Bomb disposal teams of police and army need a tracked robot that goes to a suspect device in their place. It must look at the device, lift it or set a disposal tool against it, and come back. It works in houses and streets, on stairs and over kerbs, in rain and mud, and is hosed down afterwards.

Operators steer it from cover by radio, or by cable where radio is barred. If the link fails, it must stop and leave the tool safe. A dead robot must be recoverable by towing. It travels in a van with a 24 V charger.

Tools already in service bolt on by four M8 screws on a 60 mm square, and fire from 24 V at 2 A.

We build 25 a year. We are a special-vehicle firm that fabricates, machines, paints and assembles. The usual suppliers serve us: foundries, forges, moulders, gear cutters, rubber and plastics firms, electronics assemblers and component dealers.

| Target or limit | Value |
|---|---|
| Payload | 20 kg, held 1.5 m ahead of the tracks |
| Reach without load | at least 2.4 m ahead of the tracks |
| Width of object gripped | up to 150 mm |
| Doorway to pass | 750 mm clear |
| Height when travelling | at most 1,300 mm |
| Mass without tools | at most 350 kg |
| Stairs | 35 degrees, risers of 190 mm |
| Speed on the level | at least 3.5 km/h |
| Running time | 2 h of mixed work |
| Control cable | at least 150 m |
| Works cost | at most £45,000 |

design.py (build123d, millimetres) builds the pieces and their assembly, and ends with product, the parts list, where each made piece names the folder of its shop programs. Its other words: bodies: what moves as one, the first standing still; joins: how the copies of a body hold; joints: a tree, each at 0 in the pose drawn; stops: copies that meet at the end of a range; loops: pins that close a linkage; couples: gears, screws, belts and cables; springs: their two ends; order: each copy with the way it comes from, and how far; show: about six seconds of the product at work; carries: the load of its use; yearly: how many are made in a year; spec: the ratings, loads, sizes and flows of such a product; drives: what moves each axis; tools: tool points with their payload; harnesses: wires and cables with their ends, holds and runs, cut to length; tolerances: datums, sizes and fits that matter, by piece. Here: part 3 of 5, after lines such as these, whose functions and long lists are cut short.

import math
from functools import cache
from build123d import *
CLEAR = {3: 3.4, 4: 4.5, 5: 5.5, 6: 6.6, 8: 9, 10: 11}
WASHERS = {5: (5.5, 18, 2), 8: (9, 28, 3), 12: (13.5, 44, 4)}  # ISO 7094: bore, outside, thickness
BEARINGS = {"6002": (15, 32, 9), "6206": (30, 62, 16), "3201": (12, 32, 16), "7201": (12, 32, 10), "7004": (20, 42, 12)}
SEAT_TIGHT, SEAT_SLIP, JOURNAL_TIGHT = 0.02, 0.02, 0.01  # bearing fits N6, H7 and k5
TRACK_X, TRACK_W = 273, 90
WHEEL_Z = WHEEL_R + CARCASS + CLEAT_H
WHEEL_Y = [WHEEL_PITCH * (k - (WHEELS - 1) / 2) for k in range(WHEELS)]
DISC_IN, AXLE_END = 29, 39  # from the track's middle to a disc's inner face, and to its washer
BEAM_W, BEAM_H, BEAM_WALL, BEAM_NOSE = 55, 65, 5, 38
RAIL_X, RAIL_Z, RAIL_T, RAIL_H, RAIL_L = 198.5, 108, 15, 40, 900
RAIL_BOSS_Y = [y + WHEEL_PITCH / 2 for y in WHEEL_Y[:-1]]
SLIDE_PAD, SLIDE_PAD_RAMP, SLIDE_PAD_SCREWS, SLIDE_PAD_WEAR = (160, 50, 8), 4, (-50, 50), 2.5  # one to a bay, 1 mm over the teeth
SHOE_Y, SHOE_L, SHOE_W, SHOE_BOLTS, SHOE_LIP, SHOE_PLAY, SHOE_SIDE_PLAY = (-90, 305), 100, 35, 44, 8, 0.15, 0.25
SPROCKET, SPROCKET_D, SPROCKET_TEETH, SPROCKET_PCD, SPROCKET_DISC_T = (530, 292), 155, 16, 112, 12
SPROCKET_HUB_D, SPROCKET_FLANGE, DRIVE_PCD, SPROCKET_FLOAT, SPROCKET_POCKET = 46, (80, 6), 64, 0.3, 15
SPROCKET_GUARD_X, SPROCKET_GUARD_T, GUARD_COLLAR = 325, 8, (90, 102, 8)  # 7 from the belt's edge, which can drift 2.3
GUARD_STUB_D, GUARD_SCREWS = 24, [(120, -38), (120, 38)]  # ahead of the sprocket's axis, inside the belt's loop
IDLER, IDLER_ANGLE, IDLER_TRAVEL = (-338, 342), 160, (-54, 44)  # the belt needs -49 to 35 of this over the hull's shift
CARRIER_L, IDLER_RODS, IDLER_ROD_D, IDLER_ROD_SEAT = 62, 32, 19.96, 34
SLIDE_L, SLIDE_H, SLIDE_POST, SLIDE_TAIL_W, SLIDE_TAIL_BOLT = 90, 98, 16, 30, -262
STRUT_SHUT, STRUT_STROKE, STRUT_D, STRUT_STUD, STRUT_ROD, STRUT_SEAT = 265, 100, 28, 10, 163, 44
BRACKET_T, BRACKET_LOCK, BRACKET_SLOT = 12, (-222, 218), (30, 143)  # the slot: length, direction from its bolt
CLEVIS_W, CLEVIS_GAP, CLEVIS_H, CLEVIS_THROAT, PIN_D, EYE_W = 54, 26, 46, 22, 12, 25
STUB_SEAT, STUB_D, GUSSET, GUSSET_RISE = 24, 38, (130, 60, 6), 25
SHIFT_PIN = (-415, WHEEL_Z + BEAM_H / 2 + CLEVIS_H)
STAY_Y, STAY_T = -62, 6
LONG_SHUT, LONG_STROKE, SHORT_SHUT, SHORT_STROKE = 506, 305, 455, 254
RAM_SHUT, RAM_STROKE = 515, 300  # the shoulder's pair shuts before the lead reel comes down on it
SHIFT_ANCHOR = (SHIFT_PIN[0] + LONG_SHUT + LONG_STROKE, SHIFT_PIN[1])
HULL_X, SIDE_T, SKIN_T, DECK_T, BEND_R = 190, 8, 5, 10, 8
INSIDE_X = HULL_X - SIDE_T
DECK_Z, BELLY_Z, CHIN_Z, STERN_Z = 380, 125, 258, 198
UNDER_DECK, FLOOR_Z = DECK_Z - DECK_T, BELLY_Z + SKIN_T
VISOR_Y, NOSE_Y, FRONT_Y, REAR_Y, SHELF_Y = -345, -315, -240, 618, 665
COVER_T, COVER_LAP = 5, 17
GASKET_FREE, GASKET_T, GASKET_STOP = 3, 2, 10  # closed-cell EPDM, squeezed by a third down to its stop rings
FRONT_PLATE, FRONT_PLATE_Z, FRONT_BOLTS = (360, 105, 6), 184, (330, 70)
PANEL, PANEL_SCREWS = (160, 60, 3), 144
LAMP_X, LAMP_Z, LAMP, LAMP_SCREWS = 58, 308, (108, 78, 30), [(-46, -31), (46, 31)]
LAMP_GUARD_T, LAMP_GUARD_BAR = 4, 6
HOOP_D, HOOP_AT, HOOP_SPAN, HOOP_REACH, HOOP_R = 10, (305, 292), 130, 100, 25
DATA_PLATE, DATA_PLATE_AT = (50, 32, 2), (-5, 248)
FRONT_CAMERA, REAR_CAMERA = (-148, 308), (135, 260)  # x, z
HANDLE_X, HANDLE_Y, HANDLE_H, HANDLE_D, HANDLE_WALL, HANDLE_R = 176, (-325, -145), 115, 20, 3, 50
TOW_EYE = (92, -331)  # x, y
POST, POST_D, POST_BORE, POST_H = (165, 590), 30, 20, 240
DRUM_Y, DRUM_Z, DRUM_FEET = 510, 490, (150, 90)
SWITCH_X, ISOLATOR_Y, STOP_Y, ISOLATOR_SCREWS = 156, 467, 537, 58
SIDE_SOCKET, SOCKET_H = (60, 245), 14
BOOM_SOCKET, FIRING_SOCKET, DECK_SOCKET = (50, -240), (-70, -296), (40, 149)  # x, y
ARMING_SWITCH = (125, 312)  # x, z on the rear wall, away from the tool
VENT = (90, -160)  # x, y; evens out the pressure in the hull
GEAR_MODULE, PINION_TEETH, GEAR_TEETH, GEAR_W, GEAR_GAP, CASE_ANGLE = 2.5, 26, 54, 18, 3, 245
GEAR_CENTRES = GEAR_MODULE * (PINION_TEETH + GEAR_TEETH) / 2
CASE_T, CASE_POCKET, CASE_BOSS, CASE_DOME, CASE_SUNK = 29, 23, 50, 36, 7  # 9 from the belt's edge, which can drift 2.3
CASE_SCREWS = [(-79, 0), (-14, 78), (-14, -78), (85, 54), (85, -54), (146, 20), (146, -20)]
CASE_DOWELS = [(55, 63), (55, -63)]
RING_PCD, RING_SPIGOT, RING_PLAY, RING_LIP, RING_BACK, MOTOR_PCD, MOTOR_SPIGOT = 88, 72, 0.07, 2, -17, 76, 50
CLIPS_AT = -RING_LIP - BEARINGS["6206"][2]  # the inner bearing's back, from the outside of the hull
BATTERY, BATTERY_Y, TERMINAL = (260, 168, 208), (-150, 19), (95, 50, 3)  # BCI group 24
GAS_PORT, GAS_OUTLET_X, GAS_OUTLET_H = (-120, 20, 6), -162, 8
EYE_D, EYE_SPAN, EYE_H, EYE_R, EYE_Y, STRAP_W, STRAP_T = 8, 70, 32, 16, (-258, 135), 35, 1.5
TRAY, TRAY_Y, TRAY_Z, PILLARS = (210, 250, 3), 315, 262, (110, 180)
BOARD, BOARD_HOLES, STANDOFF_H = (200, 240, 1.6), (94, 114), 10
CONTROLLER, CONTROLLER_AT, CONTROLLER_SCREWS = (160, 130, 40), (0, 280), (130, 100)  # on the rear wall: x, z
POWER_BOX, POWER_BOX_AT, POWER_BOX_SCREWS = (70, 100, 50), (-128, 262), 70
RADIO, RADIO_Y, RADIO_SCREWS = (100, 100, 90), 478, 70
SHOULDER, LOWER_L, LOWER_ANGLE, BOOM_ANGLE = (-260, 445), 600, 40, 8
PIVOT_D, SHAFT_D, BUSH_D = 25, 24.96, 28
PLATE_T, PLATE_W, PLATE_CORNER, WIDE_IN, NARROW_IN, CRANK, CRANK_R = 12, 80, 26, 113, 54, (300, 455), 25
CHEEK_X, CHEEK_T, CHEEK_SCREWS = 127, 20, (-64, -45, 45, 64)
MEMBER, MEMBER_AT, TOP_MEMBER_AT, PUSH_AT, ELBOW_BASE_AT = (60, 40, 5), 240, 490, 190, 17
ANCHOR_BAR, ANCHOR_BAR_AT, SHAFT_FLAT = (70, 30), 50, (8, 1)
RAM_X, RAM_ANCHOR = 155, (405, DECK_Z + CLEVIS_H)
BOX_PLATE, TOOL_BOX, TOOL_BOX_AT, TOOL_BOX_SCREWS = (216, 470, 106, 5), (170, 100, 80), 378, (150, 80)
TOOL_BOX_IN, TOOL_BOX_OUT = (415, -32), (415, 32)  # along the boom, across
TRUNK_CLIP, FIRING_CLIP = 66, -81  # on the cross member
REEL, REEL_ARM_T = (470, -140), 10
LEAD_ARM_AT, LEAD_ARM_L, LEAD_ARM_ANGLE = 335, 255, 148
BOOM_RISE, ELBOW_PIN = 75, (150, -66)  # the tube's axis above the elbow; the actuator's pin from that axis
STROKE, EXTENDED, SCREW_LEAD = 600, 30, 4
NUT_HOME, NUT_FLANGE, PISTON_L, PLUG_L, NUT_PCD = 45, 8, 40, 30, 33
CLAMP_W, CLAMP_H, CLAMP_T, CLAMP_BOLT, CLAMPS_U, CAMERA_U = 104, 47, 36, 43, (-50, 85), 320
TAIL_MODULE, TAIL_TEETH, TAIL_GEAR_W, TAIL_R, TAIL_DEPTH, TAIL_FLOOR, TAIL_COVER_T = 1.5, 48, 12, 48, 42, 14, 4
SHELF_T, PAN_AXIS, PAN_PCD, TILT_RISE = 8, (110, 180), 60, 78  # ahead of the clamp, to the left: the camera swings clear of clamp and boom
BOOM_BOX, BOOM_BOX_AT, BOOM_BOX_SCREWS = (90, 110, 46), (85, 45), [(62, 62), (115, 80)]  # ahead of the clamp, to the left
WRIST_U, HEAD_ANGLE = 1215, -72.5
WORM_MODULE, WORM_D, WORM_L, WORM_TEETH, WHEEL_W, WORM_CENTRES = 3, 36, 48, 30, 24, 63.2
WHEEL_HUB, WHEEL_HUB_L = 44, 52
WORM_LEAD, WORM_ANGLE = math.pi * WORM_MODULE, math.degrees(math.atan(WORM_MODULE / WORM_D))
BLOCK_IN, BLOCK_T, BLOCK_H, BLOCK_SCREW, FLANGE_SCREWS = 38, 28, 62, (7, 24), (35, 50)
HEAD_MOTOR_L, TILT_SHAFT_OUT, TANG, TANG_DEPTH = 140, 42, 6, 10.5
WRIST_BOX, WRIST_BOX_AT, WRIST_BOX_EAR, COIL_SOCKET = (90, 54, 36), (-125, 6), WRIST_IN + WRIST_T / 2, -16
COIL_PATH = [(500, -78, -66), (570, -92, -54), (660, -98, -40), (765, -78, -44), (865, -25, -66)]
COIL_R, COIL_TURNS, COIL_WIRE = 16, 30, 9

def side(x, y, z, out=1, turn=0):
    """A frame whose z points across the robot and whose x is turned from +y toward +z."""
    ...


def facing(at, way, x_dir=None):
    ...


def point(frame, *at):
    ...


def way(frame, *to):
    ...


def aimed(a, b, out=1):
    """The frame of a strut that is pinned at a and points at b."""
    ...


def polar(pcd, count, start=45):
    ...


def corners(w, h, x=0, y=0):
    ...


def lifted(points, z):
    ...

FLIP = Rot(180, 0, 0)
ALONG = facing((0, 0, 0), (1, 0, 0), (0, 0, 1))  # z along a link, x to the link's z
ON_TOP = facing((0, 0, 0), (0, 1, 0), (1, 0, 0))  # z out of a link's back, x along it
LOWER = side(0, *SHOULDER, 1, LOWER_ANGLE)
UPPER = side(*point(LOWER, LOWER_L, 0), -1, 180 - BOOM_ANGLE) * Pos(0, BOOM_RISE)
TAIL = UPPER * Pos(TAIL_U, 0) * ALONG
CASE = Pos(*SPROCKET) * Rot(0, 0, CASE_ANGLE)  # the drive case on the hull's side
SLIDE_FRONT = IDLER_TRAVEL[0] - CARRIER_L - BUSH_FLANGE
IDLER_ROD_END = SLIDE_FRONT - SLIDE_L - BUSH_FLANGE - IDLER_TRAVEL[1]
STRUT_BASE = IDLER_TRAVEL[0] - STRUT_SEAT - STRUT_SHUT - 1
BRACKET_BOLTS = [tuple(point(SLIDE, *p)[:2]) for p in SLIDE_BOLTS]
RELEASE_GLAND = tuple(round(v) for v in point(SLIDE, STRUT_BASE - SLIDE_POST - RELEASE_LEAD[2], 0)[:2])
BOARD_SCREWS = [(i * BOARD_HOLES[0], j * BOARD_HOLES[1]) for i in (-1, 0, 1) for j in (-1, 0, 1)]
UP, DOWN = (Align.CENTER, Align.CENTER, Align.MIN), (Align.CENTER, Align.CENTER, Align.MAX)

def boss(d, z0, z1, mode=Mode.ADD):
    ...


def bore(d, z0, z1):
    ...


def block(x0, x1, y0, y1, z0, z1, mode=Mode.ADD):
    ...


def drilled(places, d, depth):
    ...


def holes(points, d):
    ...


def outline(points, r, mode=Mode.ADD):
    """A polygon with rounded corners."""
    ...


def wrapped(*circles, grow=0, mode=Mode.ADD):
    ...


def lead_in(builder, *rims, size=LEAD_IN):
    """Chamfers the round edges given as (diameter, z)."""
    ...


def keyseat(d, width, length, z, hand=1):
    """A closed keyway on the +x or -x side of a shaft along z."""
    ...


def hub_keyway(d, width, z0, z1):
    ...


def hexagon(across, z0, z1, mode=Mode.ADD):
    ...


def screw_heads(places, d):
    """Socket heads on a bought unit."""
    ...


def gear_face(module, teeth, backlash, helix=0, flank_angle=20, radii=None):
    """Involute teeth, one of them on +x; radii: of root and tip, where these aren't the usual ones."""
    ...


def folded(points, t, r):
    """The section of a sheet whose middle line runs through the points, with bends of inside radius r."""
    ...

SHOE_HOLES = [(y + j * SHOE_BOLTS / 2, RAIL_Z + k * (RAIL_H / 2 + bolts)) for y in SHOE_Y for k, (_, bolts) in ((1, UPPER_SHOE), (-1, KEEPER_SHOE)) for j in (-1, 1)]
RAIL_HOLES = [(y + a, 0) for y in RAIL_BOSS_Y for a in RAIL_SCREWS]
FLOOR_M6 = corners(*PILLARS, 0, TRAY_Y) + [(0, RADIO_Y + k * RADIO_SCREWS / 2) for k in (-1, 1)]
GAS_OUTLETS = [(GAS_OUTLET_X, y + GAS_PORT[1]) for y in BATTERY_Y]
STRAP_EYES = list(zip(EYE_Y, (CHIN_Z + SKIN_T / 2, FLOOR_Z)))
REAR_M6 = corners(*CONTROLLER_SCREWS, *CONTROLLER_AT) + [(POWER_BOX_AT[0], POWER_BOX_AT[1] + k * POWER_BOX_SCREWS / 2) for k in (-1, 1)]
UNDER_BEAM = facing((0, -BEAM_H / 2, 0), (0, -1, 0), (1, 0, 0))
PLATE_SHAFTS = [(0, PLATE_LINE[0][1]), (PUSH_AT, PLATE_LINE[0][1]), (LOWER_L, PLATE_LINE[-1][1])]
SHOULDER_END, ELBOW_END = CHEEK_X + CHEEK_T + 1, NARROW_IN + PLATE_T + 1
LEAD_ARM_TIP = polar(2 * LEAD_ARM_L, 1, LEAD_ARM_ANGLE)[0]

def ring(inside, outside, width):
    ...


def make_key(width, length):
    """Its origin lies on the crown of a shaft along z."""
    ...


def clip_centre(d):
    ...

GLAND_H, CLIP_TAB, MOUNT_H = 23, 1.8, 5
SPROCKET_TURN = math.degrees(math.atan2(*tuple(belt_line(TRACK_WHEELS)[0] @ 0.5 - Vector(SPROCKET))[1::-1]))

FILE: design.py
def make_telescope_shaft():
    with BuildPart() as shaft:
        boss(15, -TAIL_FLOOR, 20)
        boss(12, -TAIL_FLOOR - 17.5, 0)
        keyseat(12, 4, 14, -TAIL_FLOOR - 9)
        bore(5, -TAIL_FLOOR - 18, -TAIL_FLOOR - 6)
    return shaft.part


SCREW_END = NUT_HOME + NUT_FLANGE + PISTON_L + PLUG_L + STROKE


def make_lead_screw():
    with BuildPart() as screw:
        boss(12, -TAIL_FLOOR - 17.5, 2)
        boss(16, 2, SCREW_END)
        boss(22, NUT_HOME - 8, NUT_HOME)
        keyseat(12, 4, 14, -TAIL_FLOOR - 9)
        bore(5, -TAIL_FLOOR - 18, -TAIL_FLOOR - 6)
        bore(8, SCREW_END - 16, SCREW_END)
    return screw.part


def make_lead_nut():
    with BuildPart() as nut:
        boss(43, 0, NUT_FLANGE)
        boss(21.95, 0, NUT_FLANGE + 30)
        bore(16.1, 0, NUT_FLANGE + 30)
        drilled(lifted(polar(NUT_PCD, 4, 0), NUT_FLANGE), CLEAR[5], NUT_FLANGE)
    return nut.part


WORM_ROOT, WORM_TIP = WORM_D - 2.5 * WORM_MODULE, WORM_D + 2 * WORM_MODULE
WORM_GROOVE = 2.2  # width at the root, with backlash


def make_worm():
    """Right-handed, one start; the motor's keyed shaft enters the bore at -z."""
    end, flare = -BLOCK_IN - BLOCK_T + 5, math.tan(math.radians(20)) * (WORM_TIP + 2 - WORM_ROOT) / 2
    with BuildPart() as turn:
        with BuildSketch(Plane.XZ):
            outline([(WORM_ROOT / 2, -WORM_GROOVE / 2), (WORM_TIP / 2 + 1, -WORM_GROOVE / 2 - flare),
                     (WORM_TIP / 2 + 1, WORM_GROOVE / 2 + flare), (WORM_ROOT / 2, WORM_GROOVE / 2)], 0)
        sweep(path=Edge.make_helix(WORM_LEAD, WORM_LEAD, WORM_D / 2), is_frenet=True)
    with BuildPart() as worm:
        boss(WORM_TIP, -WORM_L / 2, WORM_L / 2)
        for k in range(-4, 4):
            add(turn.part.moved(Pos(0, 0, (k + 0.25) * WORM_LEAD) * Rot(0, 0, 90)), mode=Mode.SUBTRACT)
        boss(26, -BLOCK_IN, BLOCK_IN)
        boss(20 + JOURNAL_TIGHT, end, BLOCK_IN + 12)
        lead_in(worm, *[(20 + JOURNAL_TIGHT, z) for z in (end, BLOCK_IN + 12)])
        bore(12.02, end, end + TILT_SHAFT_OUT - 4.7)
        lead_in(worm, (12.02, end))
        hub_keyway(12, 4, end, end + TILT_SHAFT_OUT - 6)
    return worm.part


def make_worm_wheel():
    """Throated: toward both faces its teeth rise round the worm, and touch it along a line."""
    def section(z):
        rise = WORM_TIP / 2 - math.sqrt(WORM_TIP ** 2 / 4 - z ** 2)
        root, tip = (WORM_CENTRES - math.sqrt((d / 2 + 0.8) ** 2 - z ** 2) for d in (WORM_TIP, WORM_ROOT))
        teeth = gear_face(WORM_MODULE, WORM_TEETH, 0.2 - 2 * rise * math.tan(math.radians(20)), WORM_ANGLE, radii=(root, min(tip, 49)))
        return Pos(0, 0, z) * Rot(0, 0, math.degrees(z * math.sin(math.radians(WORM_ANGLE)) / (WORM_MODULE * WORM_TEETH / 2))) * teeth

    end = WHEEL_HUB_L / 2
    with BuildPart() as wheel:
        loft([section(k * WHEEL_W / 4) for k in range(-2, 3)], ruled=True)
        boss(WHEEL_HUB, -end, end)
        bore(PIVOT_D, -end, end)
        lead_in(wheel, (PIVOT_D, -end), (PIVOT_D, end))
        with PolarLocations(0, 2):
            hub_keyway(PIVOT_D, 8, -end, end)
    return wheel.part


MOTOR_LEAD = (-32, 0, 18 - HEAD_MOTOR_L)


def make_head_motor():
    with BuildPart() as motor:
        with BuildSketch():
            RectangleRounded(54, 60, 5)
            holes(corners(*FLANGE_SCREWS), CLEAR[5])
        extrude(amount=-7)
        boss(52, -58, 0)
        boss(50, -HEAD_MOTOR_L, 0)
        boss(31.96, 0, 3)
        lead_in(motor, (50, -HEAD_MOTOR_L), size=2)
        with Locations(facing(MOTOR_LEAD, (-1, 0, 0))):
            boss(12, -10, 0)
        bore(12.1, -20, 3)
    return motor.part


def make_head_motor_shaft():
    with BuildPart() as shaft:
        boss(12, -20, 3.2)
        boss(20, 3.2, 15)
        for k in (-1, 1):
            block(-10, 10, k * (TANG / 2 - 0.03), k * 10, 4.8, 15, Mode.SUBTRACT)
    return shaft.part


def make_tilt_motor_shaft():
    with BuildPart() as shaft:
        boss(12, -20, TILT_SHAFT_OUT)
        lead_in(shaft, (12, TILT_SHAFT_OUT))
        add(Pos(6, 0, TILT_SHAFT_OUT - 19) * make_key(4, 32))
    return shaft.part


PAN_BASE_H, PAN_LEAD = 42, (0, 44, 18)


def make_pan_base():
    with BuildPart() as base:
        boss(76, 0, PAN_BASE_H)
        lead_in(base, (76, PAN_BASE_H), size=3)
        bore(30.1, 20, PAN_BASE_H)
        with Locations(facing(PAN_LEAD, (0, 1, 0))):
            boss(14, -10, 0)
        drilled([p * FLIP for p in lifted(polar(PAN_PCD, 4), 0)], 6, 14)
    return base.part


def make_pan_body():
    with BuildPart() as body:
        boss(30, 20, PAN_BASE_H + 2)
        with BuildSketch(Plane.XZ):
            wrapped((0, TILT_RISE, 30), (-27, PAN_BASE_H + 4, 3), (27, PAN_BASE_H + 4, 3))
            holes([(0, TILT_RISE)], 14.1)
        extrude(amount=30, both=True)
    return body.part


def make_boom_camera():
    """Zoom camera in its hooded housing, with the yoke that tilts about y."""
    with BuildPart() as camera:
        with BuildSketch(Plane.YZ):
            with Locations((0, 59)):
                RectangleRounded(76, 50, 9)
        extrude(amount=82, both=True)
        block(-70, 104, -40, 40, 82, 86)
        for y in (-24, 0, 24):
            block(-62, 96, y - 2, y + 2, 86, 88)
        screw_heads([facing((k * 82, y, z), (k, 0, 0)) for y, z in corners(60, 32, 0, 58) for k in (-1, 1)], 6)
        with Locations(facing((82, 0, 58), (1, 0, 0))):
            boss(44, 0, 8)
            bore(36, 3, 8)
        with BuildSketch(Plane.XZ.offset(30.3), Plane.XZ.offset(-36.3)):
            wrapped((0, 0, 16), (22, 40, 4), (-22, 40, 4))
        extrude(amount=6)
        with Locations(Rot(90, 0, 0)):
            boss(14, -38, 38)
    return camera.part


def barrel(d, back, front):
    """A sealed round housing along x, hung from a foot with two 1/4-20 threads."""
    with BuildPart() as housing:
        block(-22, 22, -12, 12, -14, 0)
        with Locations(Pos(0, 0, -d / 2 - BARREL_DROP) * ALONG):
            boss(d, -back, front)
            boss(d + 4, front - 18, front)
            boss(14, -back - 8, -back)
            bore(d - 14, front - 4, front)
        drilled(lifted([(-12, 0), (12, 0)], 0), 6.35, 12)
    return housing.part


CAMERA_BARREL, LAMP_BARREL, BARREL_DROP = (48, 60, 120), (58, 55, 58), 7


def make_head_camera():
    return barrel(*CAMERA_BARREL)


def make_head_lamp():
    return barrel(*LAMP_BARREL)


def make_amber_lens():
    with BuildPart() as lens:
        boss(LAMP_BARREL[0] - 14, 0, 16)
        fillet(lens.edges().group_by(Axis.Z)[-1], 11)
    return lens.part


def make_drive_camera():
    with BuildPart() as camera:
        boss(16, -10, 0)
        hexagon(32, 0, 6)
        boss(34, 6, 30)
        bore(24, 26, 30)
    return camera.part


def make_driving_lamp():
    w, h, deep = LAMP
    with BuildPart() as lamp:
        with BuildSketch():
            RectangleRounded(w, h, 8)
            holes(LAMP_SCREWS, CLEAR[5])
        extrude(amount=deep)
        with BuildSketch(Plane.XY.offset(deep)):
            RectangleRounded(w - 18, h - 22, 14)
        extrude(amount=-6, mode=Mode.SUBTRACT)
        boss(12, -8, 0)
    return lamp.part


def make_lamp_lens():
    with BuildPart() as lens:
        with BuildSketch():
            RectangleRounded(LAMP[0] - 18, LAMP[1] - 22, 14)
        extrude(amount=4)
        for y in (-10, 10):
            block(-40, 40, y - 2, y + 2, 4, 6)
    return lens.part


DRUM_PACK, DRUM_LEAD = (-85, 25), (110, 0, 25)


def make_tether_drum():
    """Self-winding drum; its axis is x."""
    foot = DECK_Z + GASKET_T + COVER_T - DRUM_Z
    with BuildPart() as drum:
        block(-95, 108, -60, 60, foot, foot + 14)
        with BuildSketch(Plane.YZ.offset(DRUM_PACK[0] - 10), Plane.YZ.offset(DRUM_PACK[1])):
            wrapped((0, 0, 80), (-55, foot + 5, 5), (55, foot + 5, 5))
        extrude(amount=10)
        with Locations(ALONG):
            boss(50, *DRUM_PACK)
            boss(130, DRUM_PACK[1], 70)
            boss(96, 70, 108)
            boss(99, 96, 100)  # the motor cover's rim
        screw_heads([ALONG * p for p in lifted(polar(114, 6, 0), 70)] + [ALONG * p * FLIP for p in lifted(polar(136, 6, 0), DRUM_PACK[0] - 10)], 9)
        with Locations(facing(DRUM_LEAD, (1, 0, 0))):
            boss(14, -10, 0)
        drilled([p * FLIP for p in lifted(corners(*DRUM_FEET), foot)], 6, 13)
    return drum.part


def make_tether_pack():
    return ring(50, 112, DRUM_PACK[1] - DRUM_PACK[0])


def aerial(whip, radials):
    with BuildPart() as part:
        boss(POST_BORE - 0.1, -28, 0)
        boss(POST_D, 0, 14)
        with Locations((0, 0, 14)):
            Cone(7, 3, 45, align=UP)
        boss(4, 14, whip)
        with Locations(*[Pos(0, 0, 9) * Rot(0, 0, a) * Rot(90, 0, 0) for a in (0, 90)]):
            boss(4, -radials, radials)
    return part.part


def make_video_aerial():
    return aerial(110, 85)


def make_command_aerial():
    return aerial(165, 10)

def make_coiled_lead():
    """In the upper boom's frame, with a straight plug at the boom and an angled one at the wrist."""
    spine, steps = Edge.make_spline([Vector(p) for p in COIL_PATH]), 6 * COIL_TURNS
    start = Vector(CAMERA_U + BOOM_BOX_AT[0] + BOOM_BOX[0] / 2, *COIL_PATH[0][1:])
    end = Vector(WRIST_U + WRIST_BOX_AT[0] + COIL_SOCKET, WRIST_BOX_AT[1] + 16, -WRIST_BOX[1] / 2)
    coil = [spine @ (k / steps) + Vector(0, 0, COIL_R).rotate(Axis((0, 0, 0), spine % (k / steps)), 60 * k) for k in range(steps + 1)]
    with BuildPart() as lead:
        with BuildLine() as path:
            Spline(start + (20, 0), start + (32, 0), *coil, coil[-1] + (22, -4, -8), coil[-1] + (85, 26, -6), end - (50, 0, 26), end - (3, 0, 26),
                   tangents=((1, 0, 0), (1, 0, 0)), tangent_scalars=(1, 1))
        with BuildSketch(Plane(origin=start + (20, 0), z_dir=(1, 0, 0))):
            Circle(COIL_WIRE / 2)
        sweep(path=Wire([path.edge().trim(k / COIL_TURNS, (k + 1) / COIL_TURNS) for k in range(COIL_TURNS)]))
        with Locations(facing(start, (1, 0, 0))):
            boss(22, 0, 28)
        with Locations(facing(end, (0, 0, -1))):
            boss(22, 0, 36)
    return lead.part


def make_battery():
    top, (x, y, z) = BATTERY[2], GAS_PORT
    with BuildPart() as battery:
        with BuildSketch():
            RectangleRounded(*BATTERY[:2], 6)
        extrude(amount=top)
        with Locations(*[(k * TERMINAL[0], TERMINAL[1], top) for k in (-1, 1)]):
            boss(22, 0, TERMINAL[2])
            boss(8, 0, TERMINAL[2] + 9)
        with Locations((-62, -15, top), (62, -15, top)):  # handles, sunk in the lid
            block(-32, 32, -48, 48, -30, 0, Mode.SUBTRACT)
            block(-8, 8, -48, 48, -8, 0)
        block(x, x + 14, y - 6, y + 6, top, top + 2 * z)  # all six cells vent here
    return battery.part


def make_battery_strap():
    """Runs lengthwise over both batteries, from eye to eye; its ratchet lies under the hatch."""
    top, reach = FLOOR_Z + BATTERY[2] + STRAP_T / 2, BATTERY[1] / 2 + 3
    front, rear = [(y + k * (EYE_D + STRAP_T) / 2, z + EYE_H) for k, (y, z) in zip((-1, 1), STRAP_EYES)]
    with BuildPart() as strap:
        with BuildSketch(Plane.YZ):
            add(folded([front, (BATTERY_Y[0] - reach, top), (BATTERY_Y[1] + reach, top), rear], STRAP_T, 2))
            with Locations(*[(y, z + EYE_H) for y, z in STRAP_EYES]):
                Circle(EYE_D / 2 + 2 * STRAP_T)
                Circle(EYE_D / 2, mode=Mode.SUBTRACT)
        extrude(amount=STRAP_W / 2, both=True)
        block(-STRAP_W / 2 - 4, STRAP_W / 2 + 4, BATTERY_Y[1] + 10, BATTERY_Y[1] + 80, top, top + 20)
    return strap.part


def enclosure(size, feet, d=6):
    """A sealed box that stands on z = 0 and is screwed from below."""
    w, h, deep = size
    with BuildPart() as box:
        with BuildSketch():
            RectangleRounded(w, h, 6)
        extrude(amount=deep)
        chamfer(box.edges().group_by(Axis.Z)[-1], 1.5)
        with BuildSketch(Plane.XY.offset(deep - 7)):  # the lid's seam
            Rectangle(w + 2, h + 2)
            RectangleRounded(w - 2, h - 2, 5, mode=Mode.SUBTRACT)
        extrude(amount=0.8, mode=Mode.SUBTRACT)
        drilled(lifted(corners(w - 16, h - 16), deep), 8, 2.5)
        screw_heads(lifted(corners(w - 16, h - 16), deep - 2.5), 6)
        if feet:
            drilled([p * FLIP for p in lifted(feet, 0)], d, 14)
    return box.part


FEET = {"Traction controller": corners(*CONTROLLER_SCREWS), "Power box": polar(POWER_BOX_SCREWS, 2, 90), "Radio": polar(RADIO_SCREWS, 2, 90),
        "Lower boom box": corners(*TOOL_BOX_SCREWS), "Upper boom box": [(x - BOOM_BOX_AT[0], BOOM_BOX_AT[1] - y) for x, y in BOOM_BOX_SCREWS]}
CONTROLLER_STUDS, POWER_STUDS = [(0, -16), (55, 45)], [(-12, 32), (16, 2)]


def with_studs(box, studs, z):
    with BuildPart() as unit:
        add(box)
        with Locations(*lifted(studs, z)):
            boss(18, 0, 10)
            boss(8, 10, 24)
    return unit.part


def make_traction_controller():
    return with_studs(enclosure(CONTROLLER, FEET["Traction controller"]), CONTROLLER_STUDS, CONTROLLER[2])


def make_power_box():
    return with_studs(enclosure(POWER_BOX, FEET["Power box"]), POWER_STUDS, POWER_BOX[2])


def make_radio():
    return enclosure(RADIO, FEET["Radio"])


def make_lower_boom_box():
    with BuildPart() as box:
        add(enclosure(TOOL_BOX, FEET["Lower boom box"]))
        with Locations((TOOL_BOX_IN[0] - TOOL_BOX_AT, -TOOL_BOX_IN[1])):  # the trunk's socket
            boss(23, -SOCKET_H, 0)
    return box.part


def make_upper_boom_box():
    return enclosure(BOOM_BOX, FEET["Upper boom box"])


WRIST_BOX_EARS = corners(2 * WRIST_BOX_EAR, 2 * WRIST_BOX_EAR)


def make_wrist_box():
    with BuildPart() as box:
        add(enclosure(WRIST_BOX, []))
        with Locations((WRIST_BOX_EAR, 0), (-WRIST_BOX_EAR, 0)):
            block(-6, 6, -WRIST_BOX_EAR - 5, WRIST_BOX_EAR + 5, 0, 3)
        drilled(lifted(WRIST_BOX_EARS, 3), CLEAR[4], 3)
    return box.part


ISOLATOR_DEPTH, ISOLATOR_STUDS = 42, [(0, -11), (0, 11)]


def make_isolator():
    with BuildPart() as switch:
        with BuildSketch():
            RectangleRounded(48, 72, 14)
            holes(polar(ISOLATOR_SCREWS, 2, 90), CLEAR[5])
        extrude(amount=7)
        boss(42, 8 - ISOLATOR_DEPTH, 0)
        boss(28, 7, 22)
        with Locations(*lifted(ISOLATOR_STUDS, -ISOLATOR_DEPTH)):
            boss(16, 0, 8)
            boss(8, -14, 0)
        bore(12.1, 8, 22)
    return switch.part


def make_isolator_key():
    with BuildPart() as key:
        boss(12, 8, 26)
        with BuildSketch(Plane.XY.offset(22.5)):
            SlotOverall(46, 12)
        extrude(amount=16)
    return key.part


def make_stop_switch():
    with BuildPart() as switch:
        boss(22, -14, 0)
        boss(20, -40, -14)
        hexagon(30, 0, 8)
        bore(14.1, -10, 8)
    return switch.part


def make_stop_button():
    with BuildPart() as button:
        boss(14, -10, 14)
        boss(38, 13, 25)
        fillet(button.edges().group_by(Axis.Z)[-1], 6)
    return button.part


ARMING_DEPTH = 40


def make_arming_switch():
    with BuildPart() as switch:
        boss(22, -14, 0)
        boss(20, -ARMING_DEPTH, -14)
        hexagon(28, 0, 5)
        boss(22, 5, 14)
        block(-1.2, 1.2, -4.5, 4.5, 2, 14, Mode.SUBTRACT)
    return switch.part


def make_charging_socket():
    with BuildPart() as socket:
        boss(22, -18, 0)
        hexagon(28, 0, 5)
        boss(26, 5, 22)
    return socket.part


REEL_FEED, REEL_MOUTH = Pos(15, -40, -10) * FLIP, Rot(0, 0, 235) * Pos(72, 0, 22) * ALONG


def make_lead_reel():
    with BuildPart() as reel:
        boss(118, 0, 45)
        boss(125, 18, 26)
        boss(34, 45, 50)
        lead_in(reel, (118, 0), (118, 45), size=4)
        with PolarLocations(0, 6):
            block(16, 52, -1.5, 1.5, 45, 47)
        screw_heads(lifted(polar(96, 6, 30), 45), 7)
        with Locations(REEL_FEED, REEL_MOUTH):
            boss(13, -15, 0)
        bore(10, 0, 16)
    return reel.part


# ================================================================ places, in the order of assembly
# Screws without a lock nut go in with medium threadlocker, which also seals the threads through the hull. Heads, lamps, aerials,
# switches, front plate and drive cases on the hull's skin are bedded in sealant; gears, screws and slides are greased
PLACES, BODIES, JOINS, ORDER, HOLDS = {}, {"hull": []}, [], [], {}
JOINTS, LOOPS, COUPLES, STOPS, DRIVES = [], [], [], [], []
SIDES = {"left": 1, "right": -1}
X, Y, Z, BACK = (1, 0, 0), (0, 1, 0), (0, 0, 1), (0, 0, -1)


def copy(piece, body, place):
    PLACES.setdefault(piece, []).append(place)
    BODIES.setdefault(body, []).append(name := f"{piece}-{len(PLACES[piece])}")
    return name


def way_in(piece, to, more):
    """Straight in, unless a path is given; a screw, key or bush comes from a little further than its length."""
    length = piece.rpartition("x")[2]
    return more if "path" in more or "in_place" in more else {"from": list(to), "travel": float(length) + 25 if length[:1].isdigit() else 80, **more}


def fit_all(steps, piece, body, places, out=Z, **more):
    """Copies that each come in from their own direction out."""
    names, together = [copy(piece, body, p) for p in places], {}
    for name, place in zip(names, places):
        together.setdefault(tuple(way(place, *out)), []).append(name)
    steps += [{"put": some, **way_in(piece, to, more)} for to, some in together.items()]
    return names


def fit(steps, piece, body, place, out=Z, **more):
    return fit_all(steps, piece, body, [place], out, **more)[0]


def fit_unit(steps, parts, out=Z, **more):
    """The parts (piece, body, place) of one bought unit."""
    names = [copy(*part) for part in parts]
    steps.append({"put": names, **way_in(parts[0][0], way(parts[0][2], *out), more)})
    return names


def fit_group(steps, name, group, to, **more):
    steps += [{"group": name, "steps": group}, {"put": ["@" + name], **way_in(name, to, more)}]


def join(how, first, *others):
    JOINS.extend([other, first, how] for other in others)


def fit_bearing(steps, code, place, housing, shaft, out=Z, seated="press"):
    """housing and shaft: (body, copy); seated: the outer ring's join, None in a sliding seat."""
    outer, inner = fit_unit(steps, [(f"Outer ring {code}", housing[0], place), (f"Inner ring {code}", shaft[0], place)], out)
    if seated:
        join(seated, housing[1], outer)
    join("press", shaft[1], inner)


def fit_end_bolts(steps, body, places, d, bolt):
    fit_all(steps, f"Washer M{d}", body, places)
    fit_all(steps, bolt, body, [p * Pos(0, 0, WASHERS[d][2]) for p in places])


def fit_clip(steps, d, body, place):
    name = fit(steps, f"Cable clip {d}", body, place)
    fit(steps, "Button screw M5x10", body, place * Pos(0, 0, CLIP_TAB))
    return {"by": name, "at": point(place, *clip_centre(d)), "along": way(place, *Y)}


def fit_gland(d, place):
    return {"by": fit(ORDER, f"Gland M{d}", "hull", place), "at": point(place, 0, 0, 8), "along": way(place, *Z)}


def on(frame, points, z=0, turn=Pos()):
    return [frame * p * turn for p in lifted(points, z)]


def outward(k, x, y, z):
    """A frame on side k whose y is up and whose z points away from the hull."""
    return side(k * x, y, z, k, 90 - 90 * k)


def joint(name, kind, parent, body, at, axis, limits=None, **more):
    JOINTS.append({"name": name, "type": kind, "on": parent, "moves": body, "at": list(at), "axis": list(axis), **({"range": limits} if limits else {}), **more})


def drive(name, by, rated, peak, speed, brake=True):
    """Without a brake, its screw or worm locks itself."""
    DRIVES.append({"joint": name, "by": by, "rated": rated, "peak": peak, "speed": speed, "brake": brake})


def end_stops(name, limits, between):
    STOPS.extend({"joint": name, "at": at, "between": between} for at in limits)


def fit_strut(steps, name, pieces, shut, stroke, base, tip, out, **more):
    """A strut between two pins, each given as (body, point)."""
    frame, drawn = aimed(base[1], tip[1], out), math.dist(base[1], tip[1]) - shut
    parts = fit_unit(steps, [(pieces[0], name, frame), (pieces[1], name + " rod", frame * Pos(drawn, 0))], **more)
    limits = [round(-drawn, 2), round(stroke - drawn, 2)]
    joint(name + " swing", "hinge", base[0], name, base[1], X)
    joint(name + " stroke", "slide", name, name + " rod", base[1], way(frame, *X), limits)
    LOOPS.append({"between": [name + " rod", tip[0]], "at": tip[1], "axis": X})
    return parts


# ---------------------------------------------------------------- hull weldment: TIG fillets, tight all round
DECK = Pos(0, 0, DECK_Z)
belly = fit(ORDER, "Belly", "hull", Pos())
nose = fit(ORDER, "Nose", "hull", Pos(), (0, -1, 0))
walls = {1: fit(ORDER, "Left side", "hull", side(INSIDE_X, 0, 0)), -1: fit(ORDER, "Right side", "hull", side(-HULL_X, 0, 0), BACK)}
join("weld", belly, fit(ORDER, "Battery frame", "hull", Pos(0, 0, FLOOR_Z)))
eyes = fit_all(ORDER, "Strap eye", "hull", [Pos(-EYE_SPAN / 2, *at) for at in STRAP_EYES])
for eye, plate in zip(eyes, (nose, belly)):
    join("weld", plate, eye)
deck = fit(ORDER, "Deck", "hull", Pos(0, 0, UNDER_DECK))
join("weld", belly, nose, *walls.values())
join("weld", nose, *walls.values())
join("weld", deck, belly, nose, *walls.values())
for y in SHOE_Y:
    join("weld", fit(ORDER, "Ear brace", "hull", facing((0, y, BELLY_Z), (0, -1, 0), X), (0, -1, 0), travel=120), belly, *walls.values())
for k in SIDES.values():
    stub = fit(ORDER, "Shift stub", "hull", outward(k, HULL_X, *SHIFT_ANCHOR))
    gusset = fit(ORDER, "Stub gusset", "hull", Pos(k * HULL_X, *SHIFT_ANCHOR) * Rot(-GUSSET_RISE, 0, 0) * facing((0, -STUB_D / 2, 0), (0, 0, k), (0, -1, 0)), Y)
    join("weld", stub, gusset)
    join("weld", walls[k], stub, gusset, *fit_all(ORDER, "Guard stub", "hull", on(side(k * HULL_X, *SPROCKET, k, 180), GUARD_SCREWS)),
         fit(ORDER, "Guard hoop", "hull", outward(k, HULL_X, *HOOP_AT) * Pos(-HOOP_SPAN / 2, 0)),
         fit(ORDER, "Actuator stay", "hull", facing((k * TRACK_X, STAY_Y, SHIFT_PIN[1]), (0, -k, 0), (k, 0, 0)), X))
    join("weld", deck, fit(ORDER, "Clevis", "hull", outward(k, RAM_X, *RAM_ANCHOR), Y),
         fit(ORDER, "Handle", "hull", DECK * Pos(k * HANDLE_X, HANDLE_Y[0])),
         *[fit(ORDER, piece, "hull", DECK * Pos(k * POST[0], POST[1]), travel=POST_H + 20) for piece in ("Aerial post", "Post foot")])
join("glue", walls[-1], fit(ORDER, "Data plate", "hull", outward(-1, HULL_X, *DATA_PLATE_AT)))

# ---------------------------------------------------------------- shoes, on seats that are milled in line after welding
for k in SIDES.values():
    seats = [outward(k, RAIL_X + RAIL_T / 2, y, RAIL_Z) for y in SHOE_Y]
    for piece, turn in (("Shoe", 0), ("Keeper shoe", 180)):
        fit_all(ORDER, piece, "hull", [at * Rot(0, 0, turn) * Pos(0, RAIL_H / 2) for at in seats], path=[[k * 5, 0, 0], [0, 0, -40], [k * 100, 0, 0]])
    for y, z in SHOE_HOLES:
        fit(ORDER, "Hex bolt M8x25", "hull", outward(k, INSIDE_X, y, z) * FLIP,
            **({"path": [[-k * 27, 0, 0], [0, 0, 60], [-k * 100, -y, 0], [0, 0, 250]]} if z > FLOOR_Z else {}))

# ---------------------------------------------------------------- track drives
PINION = point(CASE, GEAR_CENTRES, 0)[:2]
PINION_TURN = CASE_ANGLE + 180 + ((CASE_ANGLE - SPROCKET_TURN) * GEAR_TEETH + 180) / PINION_TEETH
for name, k in SIDES.items():
    rotor, output = name + " pinion", name + " sprocket"
    case_at, shaft_at = side(k * HULL_X, *SPROCKET, k, CASE_ANGLE), side(k * HULL_X, *SPROCKET, k, SPROCKET_TURN)
    rotor_at = side(k * INSIDE_X, *PINION, k, PINION_TURN)
    motor = fit_unit(ORDER, [("Traction motor", "hull", side(k * INSIDE_X, *PINION, k, 180)), ("Traction shaft", rotor, rotor_at)],
                     path=[[-k * 110, 0, 0], [0, 0, 300]])
    fit_all(ORDER, "Sunk screw M8x25", "hull", on(case_at * Pos(GEAR_CENTRES, 0), polar(MOTOR_PCD, 4)))
    group, clips_at = [], shaft_at * Pos(0, 0, CLIPS_AT)
    holder = fit(group, "Bearing ring", "hull", case_at * Pos(0, 0, -SIDE_T))
    shaft = f"Output shaft-{len(PLACES['Bearing ring'])}"
    fit_bearing(group, "6206", clips_at, ("hull", holder), (output, shaft), BACK)
    fit(group, "Bore circlip", "hull", clips_at * FLIP, travel=30)
    fit_group(ORDER, name + " bearing ring", group, None, path=[[-k * 110, 0, 0], [0, 0, 200]])
    fit_all(ORDER, "Sunk screw M6x20", "hull", on(case_at, polar(RING_PCD, 4)))
    fit(ORDER, "Output shaft", output, shaft_at)
    fit(ORDER, "Shaft circlip", output, clips_at * FLIP, path=[[-k * 110, 0, 0], [0, 0, 200]])
    gear = fit(ORDER, "Drive gear", output, shaft_at * Pos(0, 0, GEAR_GAP))
    pinion = fit(ORDER, "Drive pinion", rotor, rotor_at * Pos(0, 0, SIDE_T + GEAR_GAP))
    fit_end_bolts(ORDER, rotor, [rotor_at * Pos(0, 0, SIDE_T + GEAR_GAP + GEAR_W)], 8, "Hex bolt M8x16")
    join("press", walls[k], *fit_all(ORDER, "Dowel 5x16", "hull", on(case_at, CASE_DOWELS, -SIDE_T)))
    group = []
    case = fit(group, "Drive case", "hull", case_at)
    fit_bearing(group, "6206", shaft_at * Pos(0, 0, CASE_POCKET), ("hull", case), (output, shaft), BACK, seated=None)
    join("press", case, fit(group, "Shaft seal", "hull", case_at * Pos(0, 0, CASE_BOSS - 8)))
    fit_group(ORDER, name + " drive case", group, (k, 0, 0))
    fit_all(ORDER, "Cap screw M6x30", "hull", on(case_at, CASE_SCREWS, CASE_T - CASE_SUNK))
    fit(ORDER, "Seal sleeve", output, shaft_at * Pos(0, 0, CASE_POCKET + 16))
    sprocket_at = shaft_at * Pos(0, 0, TRACK_X - HULL_X)
    flange_at = sprocket_at * Pos(0, 0, DISC_IN + SPROCKET_FLANGE[1])
    fit(ORDER, "Key 8x50", output, sprocket_at * Pos(15, 0, SPROCKET_FLANGE[1] / 2), X)
    group, faces = [], [sprocket_at * turn * Pos(0, 0, DISC_IN) for turn in (Pos(), FLIP)]
    fit(group, "Sprocket", output, sprocket_at)
    fit_all(group, "Sprocket disc", output, faces)
    fit_all(group, "Sunk screw M6x25", output, [p for face in faces for p in on(face, polar(SPROCKET_PCD, 4), SPROCKET_DISC_T)])
    fit(group, "Sprocket hub", output, sprocket_at)
    fit_all(group, "Hex bolt M8x25", output, on(flange_at, polar(DRIVE_PCD, 4)))
    fit_group(ORDER, output, group, (k, 0, 0), travel=100)
    fit_end_bolts(ORDER, output, [flange_at], 12, "Hex bolt M12x25")
    joint(name + " track", "hinge", "hull", output, point(sprocket_at, 0, 0), X)
    joint(name + " motor", "hinge", "hull", rotor, point(rotor_at, 0, 0), X)
    COUPLES.append({"follows": name + " motor", "drive": name + " track", "ratio": -GEAR_TEETH / PINION_TEETH, "between": [pinion, gear]})
    # 600 W at 3000 rpm through 30 : 1 and 54 : 26, 85% efficiency in all; 31 A, and 45 A at the controller's limit.
    # This low range turns and climbs; the high range of 10.8 : 1 gives 36 N m and 4 km/h on the road.
    drive(name + " track", motor, 100, 140, 290)


# ---------------------------------------------------------------- track frames, idlers and tracks
def fit_wheel(steps, name, carrier, at, track):
    """Hub, live axle, two bearings and two discs on their sleeves; carrier: (body, copy)."""
    hub, axle = fit(steps, "Wheel hub", carrier[0], at), fit(steps, "Wheel axle", name, at)
    join("press", carrier[1], hub)
    for end in (at, at * FLIP):
        fit_bearing(steps, "6002", end * Pos(0, 0, BEAM_W / 2 - BEARINGS["6002"][2]), (carrier[0], hub), (name, axle), seated="glue")  # retaining compound
    sleeves, discs = (fit_all(steps, piece, name, [at, at * FLIP]) for piece in ("Wheel sleeve", "Wheel disc"))
    for sleeve, disc in zip(sleeves, discs):
        join("press", sleeve, disc)
    fit_end_bolts(steps, name, [end * Pos(0, 0, AXLE_END) for end in (at, at * FLIP)], 8, "Hex bolt M8x16")
    joint(name, "hinge", carrier[0], name, point(at, 0, 0), X)
    COUPLES.append({"follows": name, "drive": name.split()[0] + " track", "between": [discs[0], f"Sprocket-{track}"], "belt": f"Track-{track}"})


for track, (name, k) in enumerate(SIDES.items(), 1):
    frame = name + " beam"
    anchor = side(k * TRACK_X, *SHIFT_ANCHOR, -1, 180)
    shifter = fit_unit(ORDER, [("Shift actuator", "hull", anchor), ("Shift rod", name + " shift rod", anchor * Pos(LONG_STROKE, 0))], (0, 0, -k))
    fit(ORDER, "Shoulder screw 12x50", "hull", outward(k, TRACK_X - CLEVIS_GAP / 2 - STUB_SEAT, *SHIFT_ANCHOR))

    group, beam_at = [], outward(k, TRACK_X, 0, WHEEL_Z)
    beam = fit(group, "Track beam", frame, beam_at)
    join("weld", beam, *fit_all(group, "Rail boss", frame, on(beam_at, [(y, 0) for y in RAIL_BOSS_Y], -BEAM_W / 2, Rot(0, 180, 0))),
         fit(group, "Clevis", frame, outward(k, TRACK_X, *SHIFT_PIN), Y))
    for number, y in enumerate(WHEEL_Y, 1):
        fit_wheel(group, f"{name} wheel {number}", (frame, beam), outward(k, TRACK_X, y, WHEEL_Z), track)
    pads = on(beam_at * UNDER_BEAM, [(y, 0) for y in RAIL_BOSS_Y])
    fit_all(group, "Slide pad", frame, pads)
    fit_all(group, "Sunk screw M5x12", frame, [at * Pos(x, 0, SLIDE_PAD[2] - SLIDE_PAD_WEAR) for at in pads for x in SLIDE_PAD_SCREWS])
    rail_at = outward(k, RAIL_X + RAIL_T, 0, RAIL_Z) * FLIP
    fit(group, "Rail", frame, rail_at)
    fit_all(group, "Sunk screw M8x35", frame, on(rail_at, RAIL_HOLES, RAIL_T))
    fit_group(ORDER, frame, group, (0, -1, 0), travel=1100)
    fit(ORDER, "Shoulder screw 12x40", frame, outward(k, TRACK_X - CLEVIS_GAP / 2, *SHIFT_PIN))
    joint(name + " shift", "slide", "hull", frame, point(rail_at, 0, 0), Y, [0, LONG_STROKE])
    joint(name + " shift stroke", "slide", "hull", name + " shift rod", point(anchor, 0, 0), Y, [0, LONG_STROKE])
    LOOPS.append({"between": [name + " shift rod", frame], "at": [k * TRACK_X, *SHIFT_PIN], "axis": X})
    end_stops(name + " shift", [0, LONG_STROKE], shifter)
    drive(name + " shift", shifter, 4500, 5700, 15)

    group, slide_at, carrier_body = [], side(k * TRACK_X, *IDLER, k, IDLER_ANGLE), name + " idler carrier"
    rods = [slide_at * Pos(0, j * IDLER_RODS) * ALONG for j in (-1, 1)]
    slide = fit(group, "Idler slide", "hull", slide_at)
    bushes = fit_all(group, "Bush 20x16.5", "hull", [at * end for at in rods for end in (Pos(0, 0, SLIDE_FRONT), Pos(0, 0, SLIDE_FRONT - SLIDE_L) * FLIP)])
    join("press", slide, *bushes)
    strut = fit_unit(group, [("Tension rod", "hull", slide_at * Pos(STRUT_BASE, 0) * ALONG),
                             ("Tension strut", carrier_body, slide_at * Pos(-STRUT_SEAT, 0) * ALONG * FLIP)], travel=320)
    fit(group, "Strut release", "hull", slide_at * Pos(STRUT_BASE - SLIDE_POST, 0) * ALONG * Rot(0, 180, 0))
    idler, ends = [], [at * Pos(0, 0, IDLER_ROD_END) * FLIP for at in rods]
    carrier = fit(idler, "Idler carrier", carrier_body, slide_at)
    join("press", carrier, *fit_all(idler, "Idler rod", carrier_body, ends))
    # The gas spring stands locked on its oil, so no pull of the belt moves the idler. It is released only while the hull shifts,
    # with the tracks at rest, and then follows the belt at 1040 to 1900 N of tension. At full shift, where the belt wraps the sprocket
    # by only 52 degrees, it is 1450 N: at the drive's peak of 1750 N the slack side keeps 570 N, and 1260 N seat the teeth against 370 N of lift.
    joint(name + " tensioner", "slide", "hull", carrier_body, point(slide_at, 0, 0), way(slide_at, *X), list(IDLER_TRAVEL), holds_by=strut)
    fit_wheel(idler, name + " idler", (carrier_body, carrier), outward(k, TRACK_X, *IDLER), track)
    fit_group(group, carrier_body, idler, way(slide_at, *X), travel=170)
    fit_end_bolts(group, carrier_body, ends, 8, "Hex bolt M8x16")
    STOPS += [{"joint": name + " tensioner", "at": at, "between": pair}
              for at, pair in zip(IDLER_TRAVEL, ([carrier, bushes[0]], [f"Washer M8-{len(PLACES['Washer M8'])}", bushes[-1]]))]
    HOLDS[name + " release gland"] = fit_gland(12, outward(k, HULL_X, *RELEASE_GLAND))
    fit(ORDER, "Idler bracket", "hull", side(HULL_X if k > 0 else -HULL_X - BRACKET_T, 0, 0), (0, 0, k))
    fit_end_bolts(ORDER, "hull", [outward(k, HULL_X + BRACKET_T, *BRACKET_LOCK)], 8, "Hex bolt M8x25")
    fit_group(ORDER, name + " tensioner", group, (k, 0, 0))
    for y, z in BRACKET_BOLTS:
        fit(ORDER, "Hex bolt M10x40", "hull", outward(k, INSIDE_X, y, z) * FLIP, path=[[-k * 130, 0, 0], [0, -y, 0], [0, 0, 250]])
    # An endless belt. The gas spring comes locked shut, and with the hull at mid shift the belt then has 120 mm of slack to go on.
    # To change it, a full shift presses the idler back, and the spring stays locked for the way back to the middle.
    fit(ORDER, "Track", "hull", side(k * TRACK_X, 0, 0), in_place="wound")
    group, guard_at = [], side(k * SPROCKET_GUARD_X, *SPROCKET, k, 180)
    join("weld", fit(group, "Sprocket guard", "hull", guard_at), fit(group, "Guard collar", "hull", guard_at * FLIP))
    fit_group(ORDER, name + " guard", group, (k, 0, 0))
    fit_all(ORDER, "Sunk screw M8x25", "hull", on(guard_at, GUARD_SCREWS, SPROCKET_GUARD_T))


# ---------------------------------------------------------------- fittings and electrics of the hull
def ahead(x, y, z):
    return facing((x, y, z), (0, -1, 0), X)


front = ahead(0, FRONT_Y, FRONT_PLATE_Z)
fit(ORDER, "Front plate", "hull", front)
fit_all(ORDER, "Button screw M8x25", "hull", on(front, corners(*FRONT_BOLTS), FRONT_PLATE[2]))
for x, z in corners(*FRONT_BOLTS):
    fit(ORDER, "Lock nut M8", "hull", front * Pos(x, z, -SKIN_T) * FLIP, path=[[0, 20, 0], [-x, 0, 0], [0, 200, 0], [0, 0, 300]])
fit(ORDER, "Number panel", "hull", front * Pos(0, 0, FRONT_PLATE[2]))
fit_all(ORDER, "Button screw M4x8", "hull", on(front, polar(PANEL_SCREWS, 2, 0), FRONT_PLATE[2] + PANEL[2]))
LAMPS = [ahead(k * LAMP_X, NOSE_Y, LAMP_Z) for k in SIDES.values()]
for at in LAMPS:
    fit_unit(ORDER, [("Driving lamp", "hull", at), ("Lamp lens", "hull", at * Pos(0, 0, LAMP[2] - 6))])
    fit(ORDER, "Lamp guard", "hull", at * Pos(0, 0, LAMP[2]))
    fit_all(ORDER, "Button screw M5x40", "hull", on(at, LAMP_SCREWS, LAMP[2] + LAMP_GUARD_T))
CAMERAS = [ahead(FRONT_CAMERA[0], NOSE_Y, FRONT_CAMERA[1]), ahead(REAR_CAMERA[0], REAR_Y, REAR_CAMERA[1]) * FLIP]
fit_all(ORDER, "Drive camera", "hull", CAMERAS)


def under_deck(x, y, turn=0):
    return Pos(x, y, UNDER_DECK) * Rot(0, 0, turn) * FLIP


def on_wall(k, y, z):
    return facing((k * INSIDE_X, y, z), (-k, 0, 0), Z)


# The cables run along the sides, clear of the battery hatch: place, bundle.
TIES = {"trunk rear": (under_deck(92, 167, 60), 16), "trunk middle": (under_deck(160, 60), 16), "trunk front": (under_deck(160, -130), 16),
        "camera rear": (under_deck(-160, 110), 4), "camera middle": (under_deck(-160, -40), 4), "camera front": (under_deck(-160, -200), 4),
        "plus": (under_deck(-156, 270), 10), "minus front": (on_wall(1, 30, 322), 10), "minus middle": (on_wall(1, 200, 335), 10), "minus rear": (under_deck(150, 380), 10)}
TIES |= {f"{name} lamp {where}": (on_wall(k, y, z), 4) for name, k in SIDES.items() for where, y, z in (("front", -245, 296), ("middle", -55, 285), ("rear", 120, 290))}
TIES |= {f"firing {where}": (on_wall(-1, y, 340), 5.5) for where, y in (("front", -170), ("middle", -25), ("rear", 120))}
for name, (at, d) in TIES.items():
    (x, y, z), off = point(at, 0, 0, 30), way(at, 0, 0, 30)
    mount = fit(ORDER, "Tie mount", "hull", at, path=[off, [-x, -y, 0], [0, 0, 200]])
    join("glue", deck if off[2] else walls[1 if x > 0 else -1], mount)
    HOLDS[name + " tie"] = {"tie": mount, "at": point(at, 0, 0, MOUNT_H + d / 2 + 0.2), "along": way(at, *Y)}
RADIO_AT = Pos(0, RADIO_Y, FLOOR_Z)
TRACTION_AT, POWER_AT = (ahead(x, REAR_Y - SKIN_T, z) for x, z in (CONTROLLER_AT, POWER_BOX_AT))
fit(ORDER, "Power box", "hull", POWER_AT, path=[[110, 0, 0], [0, -60, 0], [0, 0, 200]])
fit(ORDER, "Traction controller", "hull", TRACTION_AT, path=[[0, 0, 22], [0, -32, 0], [0, 0, 200]])
fit_all(ORDER, "Button screw M6x16", "hull", [ahead(x, REAR_Y, z) * FLIP for x, z in REAR_M6])
fit(ORDER, "Radio", "hull", RADIO_AT)
fit_all(ORDER, "Tray pillar", "hull", lifted(corners(*PILLARS, 0, TRAY_Y), FLOOR_Z))
fit_all(ORDER, "Button screw M6x16", "hull", on(Pos(), FLOOR_M6, BELLY_Z, FLIP))
tray_at = Pos(0, TRAY_Y, TRAY_Z)
BOARD_AT = tray_at * Pos(0, 0, TRAY[2] + STANDOFF_H)
fit(ORDER, "Board tray", "hull", tray_at, travel=200)
fit_all(ORDER, "Button screw M6x16", "hull", on(tray_at, corners(*PILLARS), TRAY[2]))
fit_all(ORDER, "Standoff", "hull", on(tray_at, BOARD_SCREWS, TRAY[2]))
fit(ORDER, "Control board", "hull", BOARD_AT, travel=200)
fit_all(ORDER, "Cap screw M3x8", "hull", on(BOARD_AT, BOARD_SCREWS, BOARD[2]))
fit_unit(ORDER, [(piece, "hull", DECK * Pos(-SWITCH_X, STOP_Y)) for piece in ("Stop switch", "Stop button")])
ISOLATOR_AT = DECK * Pos(-SWITCH_X, ISOLATOR_Y)
fit_unit(ORDER, [(piece, "hull", ISOLATOR_AT) for piece in ("Isolator", "Isolator key")])
fit_all(ORDER, "Cap screw M5x16", "hull", on(ISOLATOR_AT, polar(ISOLATOR_SCREWS, 2, 90), 7))
fit(ORDER, "Charging socket", "hull", DECK * Pos(SWITCH_X, ISOLATOR_Y))
fit(ORDER, "Arming switch", "hull", ahead(ARMING_SWITCH[0], REAR_Y, ARMING_SWITCH[1]) * FLIP)
# Boom and actuators plug into the hull, and come off without opening it.
fit(ORDER, "Boom socket", "hull", DECK * Pos(*BOOM_SOCKET))
fit(ORDER, "Firing socket", "hull", DECK * Pos(*FIRING_SOCKET))
fit_all(ORDER, "Actuator socket", "hull", [outward(k, HULL_X, *SIDE_SOCKET) for k in SIDES.values()] + [DECK * Pos(k * DECK_SOCKET[0], DECK_SOCKET[1]) for k in SIDES.values()])
HOLDS["drum gland"] = fit_gland(12, DECK * Pos(SWITCH_X, STOP_Y))
for name, k in SIDES.items():
    fit(ORDER, "Towing eye", "hull", DECK * Pos(k * TOW_EYE[0], TOW_EYE[1]))
    fit(ORDER, "Thin nut M10", "hull", under_deck(k * TOW_EYE[0], TOW_EYE[1]), path=[[0, 0, -10], [0, -80, 0]])
    fit(ORDER, "Vent", "hull", DECK * Pos(k * VENT[0], VENT[1]))
    top = DECK * Pos(k * POST[0], POST[1], POST_H)
    fit(ORDER, "Video aerial" if k > 0 else "Command aerial", "hull", top)
    fit(ORDER, "Set screw M6x6", "hull", top * facing((0, POST_BORE / 2 + 5.95, -15), Y))
for x, y in GAS_OUTLETS:
    fit(ORDER, "Gas outlet", "hull", Pos(x, y, FLOOR_Z), path=[[0, 0, 40], [-x, -y, 0], [0, 0, 300]])
# With the boom upright, the batteries lift out between its two actuators; if they are flat, the charger powers the boom.
batteries = [fit(ORDER, "Battery", "hull", Pos(0, y, FLOOR_Z), path=[[0, BATTERY_Y[1] - y, 1], [0, 0, 300]]) for y in BATTERY_Y]
strap = fit(ORDER, "Battery strap", "hull", Pos(), in_place="tied")
join("tie", strap, *eyes)
join("rests", belly, *batteries)  # in their frame, and lashed down by the strap
TERMINAL_Z = FLOOR_Z + BATTERY[2] + TERMINAL[2]

# ---------------------------------------------------------------- lower boom
for k in SIDES.values():
    group, cheek_at = [], outward(k, CHEEK_X, *SHOULDER)
    join("press", fit(group, "Shoulder cheek", "hull", cheek_at), fit(group, "Bush 25x21.5", "hull", cheek_at * FLIP))
    fit_group(ORDER, f"cheek {k}", group, Z)
    fit_all(ORDER, "Cap screw M10x30", "hull", on(DECK, [(k * (CHEEK_X + CHEEK_T / 2), SHOULDER[0] + y) for y in CHEEK_SCREWS], 20))

group, PLATES = [], [LOWER * turn * Pos(0, 0, WIDE_IN) for turn in (Pos(), FLIP)]
members = [fit(group, "Anchor bar", "lower boom", LOWER * Pos(ANCHOR_BAR_AT, (MEMBER[1] - ANCHOR_BAR[1]) / 2)),
           fit(group, "Cross member", "lower boom", LOWER * Pos(MEMBER_AT, 0))]
plates = [fit(group, "Boom plate", "lower boom", PLATES[0])]
members.append(fit(group, "Top member", "lower boom", LOWER * Pos(TOP_MEMBER_AT, 0), BACK))
plates.append(fit(group, "Boom plate", "lower boom", PLATES[1]))
ELBOW_BASE = LOWER * Pos(ELBOW_BASE_AT, MEMBER[1] / 2 + CLEVIS_H)
BOX_AT = LOWER * Pos(0, -MEMBER[1] / 2 - BOX_PLATE[3]) * ON_TOP
for member in members:
    join("weld", member, *plates)
join("weld", members[0], fit(group, "Elbow clevis", "lower boom", ELBOW_BASE, Y))
join("weld", fit(group, "Box plate", "lower boom", BOX_AT, BACK), *members[1:])

join("weld", plates[1], fit(group, "Reel arm", "lower boom", LOWER * Pos(0, 0, -WIDE_IN - PLATE_T - REEL_ARM_T), BACK))
fit(group, "Lower boom box", "lower boom", BOX_AT * Pos(TOOL_BOX_AT, 0) * FLIP)
fit_all(group, "Button screw M6x16", "lower boom", on(BOX_AT, corners(*TOOL_BOX_SCREWS, TOOL_BOX_AT), BOX_PLATE[3]))
fit(group, "Lead reel", "lower boom", LOWER * Pos(*REEL, -WIDE_IN - PLATE_T - REEL_ARM_T) * FLIP)
fit(group, "Hex bolt M10x25", "lower boom", LOWER * Pos(*REEL, -WIDE_IN - PLATE_T))
HOLDS["lower boom clip"] = fit_clip(group, 16, "lower boom", LOWER * facing((MEMBER_AT, MEMBER[1] / 2, TRUNK_CLIP), Y, Z))
HOLDS["firing clip"] = fit_clip(group, 6, "lower boom", LOWER * facing((MEMBER_AT, -MEMBER[1] / 2, FIRING_CLIP), (0, -1, 0), BACK))


def fit_shaft(steps, piece, a, z, end=0):
    fit(steps, piece, "lower boom", LOWER * Pos(a, 0), travel=320)
    fit_all(steps, "Set screw M6x20", "lower boom", [plate * facing((a, PIVOT_D / 2 - SHAFT_FLAT[1] + 20, z), Y) for plate in PLATES])
    if end:
        fit_end_bolts(steps, "lower boom", [LOWER * turn * Pos(a, 0, end) for turn in (Pos(), FLIP)], 12, "Hex bolt M12x25")


fit_shaft(group, "Push shaft", *PLATE_SHAFTS[1])
cradle_group = []
join("press", fit(cradle_group, "Cradle", "upper boom", UPPER),
     *fit_all(cradle_group, "Bush 25x21.5", "upper boom", [UPPER * Pos(0, -BOOM_RISE) * turn * Pos(0, 0, CLAMP_W / 2) for turn in (Pos(), FLIP)]))
fit_group(group, "cradle", cradle_group, way(UPPER, *Y))
fit_shaft(group, "Elbow shaft", *PLATE_SHAFTS[2], ELBOW_END)
fit_group(ORDER, "lower boom", group, Z)
fit_shaft(ORDER, "Shoulder shaft", *PLATE_SHAFTS[0], SHOULDER_END)
joint("shoulder", "hinge", "hull", "lower boom", point(LOWER, 0, 0), X, [-7, 93])
joint("elbow", "hinge", "lower boom", "upper boom", point(LOWER, LOWER_L, 0), (-1, 0, 0), [-18, 92], after={"shoulder": 30})  # the first interlock, below
for name, k in SIDES.items():
    tip = point(LOWER, PUSH_AT, 0, k * RAM_X)
    rams = fit_strut(ORDER, name + " ram", ("Shoulder actuator", "Shoulder rod"), RAM_SHUT, RAM_STROKE,
                     ("hull", [k * RAM_X, *RAM_ANCHOR]), ("lower boom", tip), -k, path=[[0, -20, 32], [k * 200, 0, 0]])
    fit(ORDER, "Shoulder screw 12x40", "hull", outward(k, RAM_X - CLEVIS_GAP / 2, *RAM_ANCHOR))
    fit(ORDER, "Shoulder screw 12x50", "lower boom", outward(k, RAM_X - CLEVIS_GAP / 2 - STUB_SEAT, *tip[1:]))
drive("shoulder", rams, 1500, 1900, 5)
elbow_pins = point(ELBOW_BASE, 0, 0), point(UPPER, *ELBOW_PIN)
group, collar_at = [], aimed(*elbow_pins) * Pos(LEAD_ARM_AT, 0)
ram = fit_strut(group, "elbow ram", ("Elbow actuator", "Elbow rod"), SHORT_SHUT, SHORT_STROKE,
                ("lower boom", elbow_pins[0]), ("upper boom", elbow_pins[1]), -1)
join("clamp", ram[0], fit(group, "Lead collar", "elbow ram", collar_at * ALONG, travel=220))
fit_group(ORDER, "elbow ram", group, way(LOWER, *Y), travel=200)
drive("elbow", ram, 870, 1100, 5)  # 10 kN (12.7 at the clutch) on a lever of 87 to 150 mm wherever the boom can lie level
fit(ORDER, "Shoulder screw 12x40", "lower boom", ELBOW_BASE * Pos(0, 0, -CLEVIS_GAP / 2))
fit(ORDER, "Shoulder screw 12x40", "upper boom", UPPER * Pos(*ELBOW_PIN, -CLEVIS_GAP / 2))
fit(ORDER, "Cap screw M6x45", "elbow ram", collar_at * Pos(0, 31, -28) * FLIP)
fit(ORDER, "Lead arm", "elbow ram", collar_at * Pos(0, 0, 38))
fit_all(ORDER, "Button screw M6x16", "elbow ram", on(collar_at, [(0, -15), (0, 15)], 46))
fit(ORDER, "Stowage socket", "elbow ram", collar_at * Pos(*LEAD_ARM_TIP, 38) * FLIP)

# ---------------------------------------------------------------- telescope
boom, nut_at = [], TAIL * Pos(0, 0, NUT_HOME + EXTENDED)
ON_CORNER = Rot(0, 0, -45)
piston = fit(boom, "Piston", "inner boom", nut_at * Pos(0, 0, NUT_FLANGE))
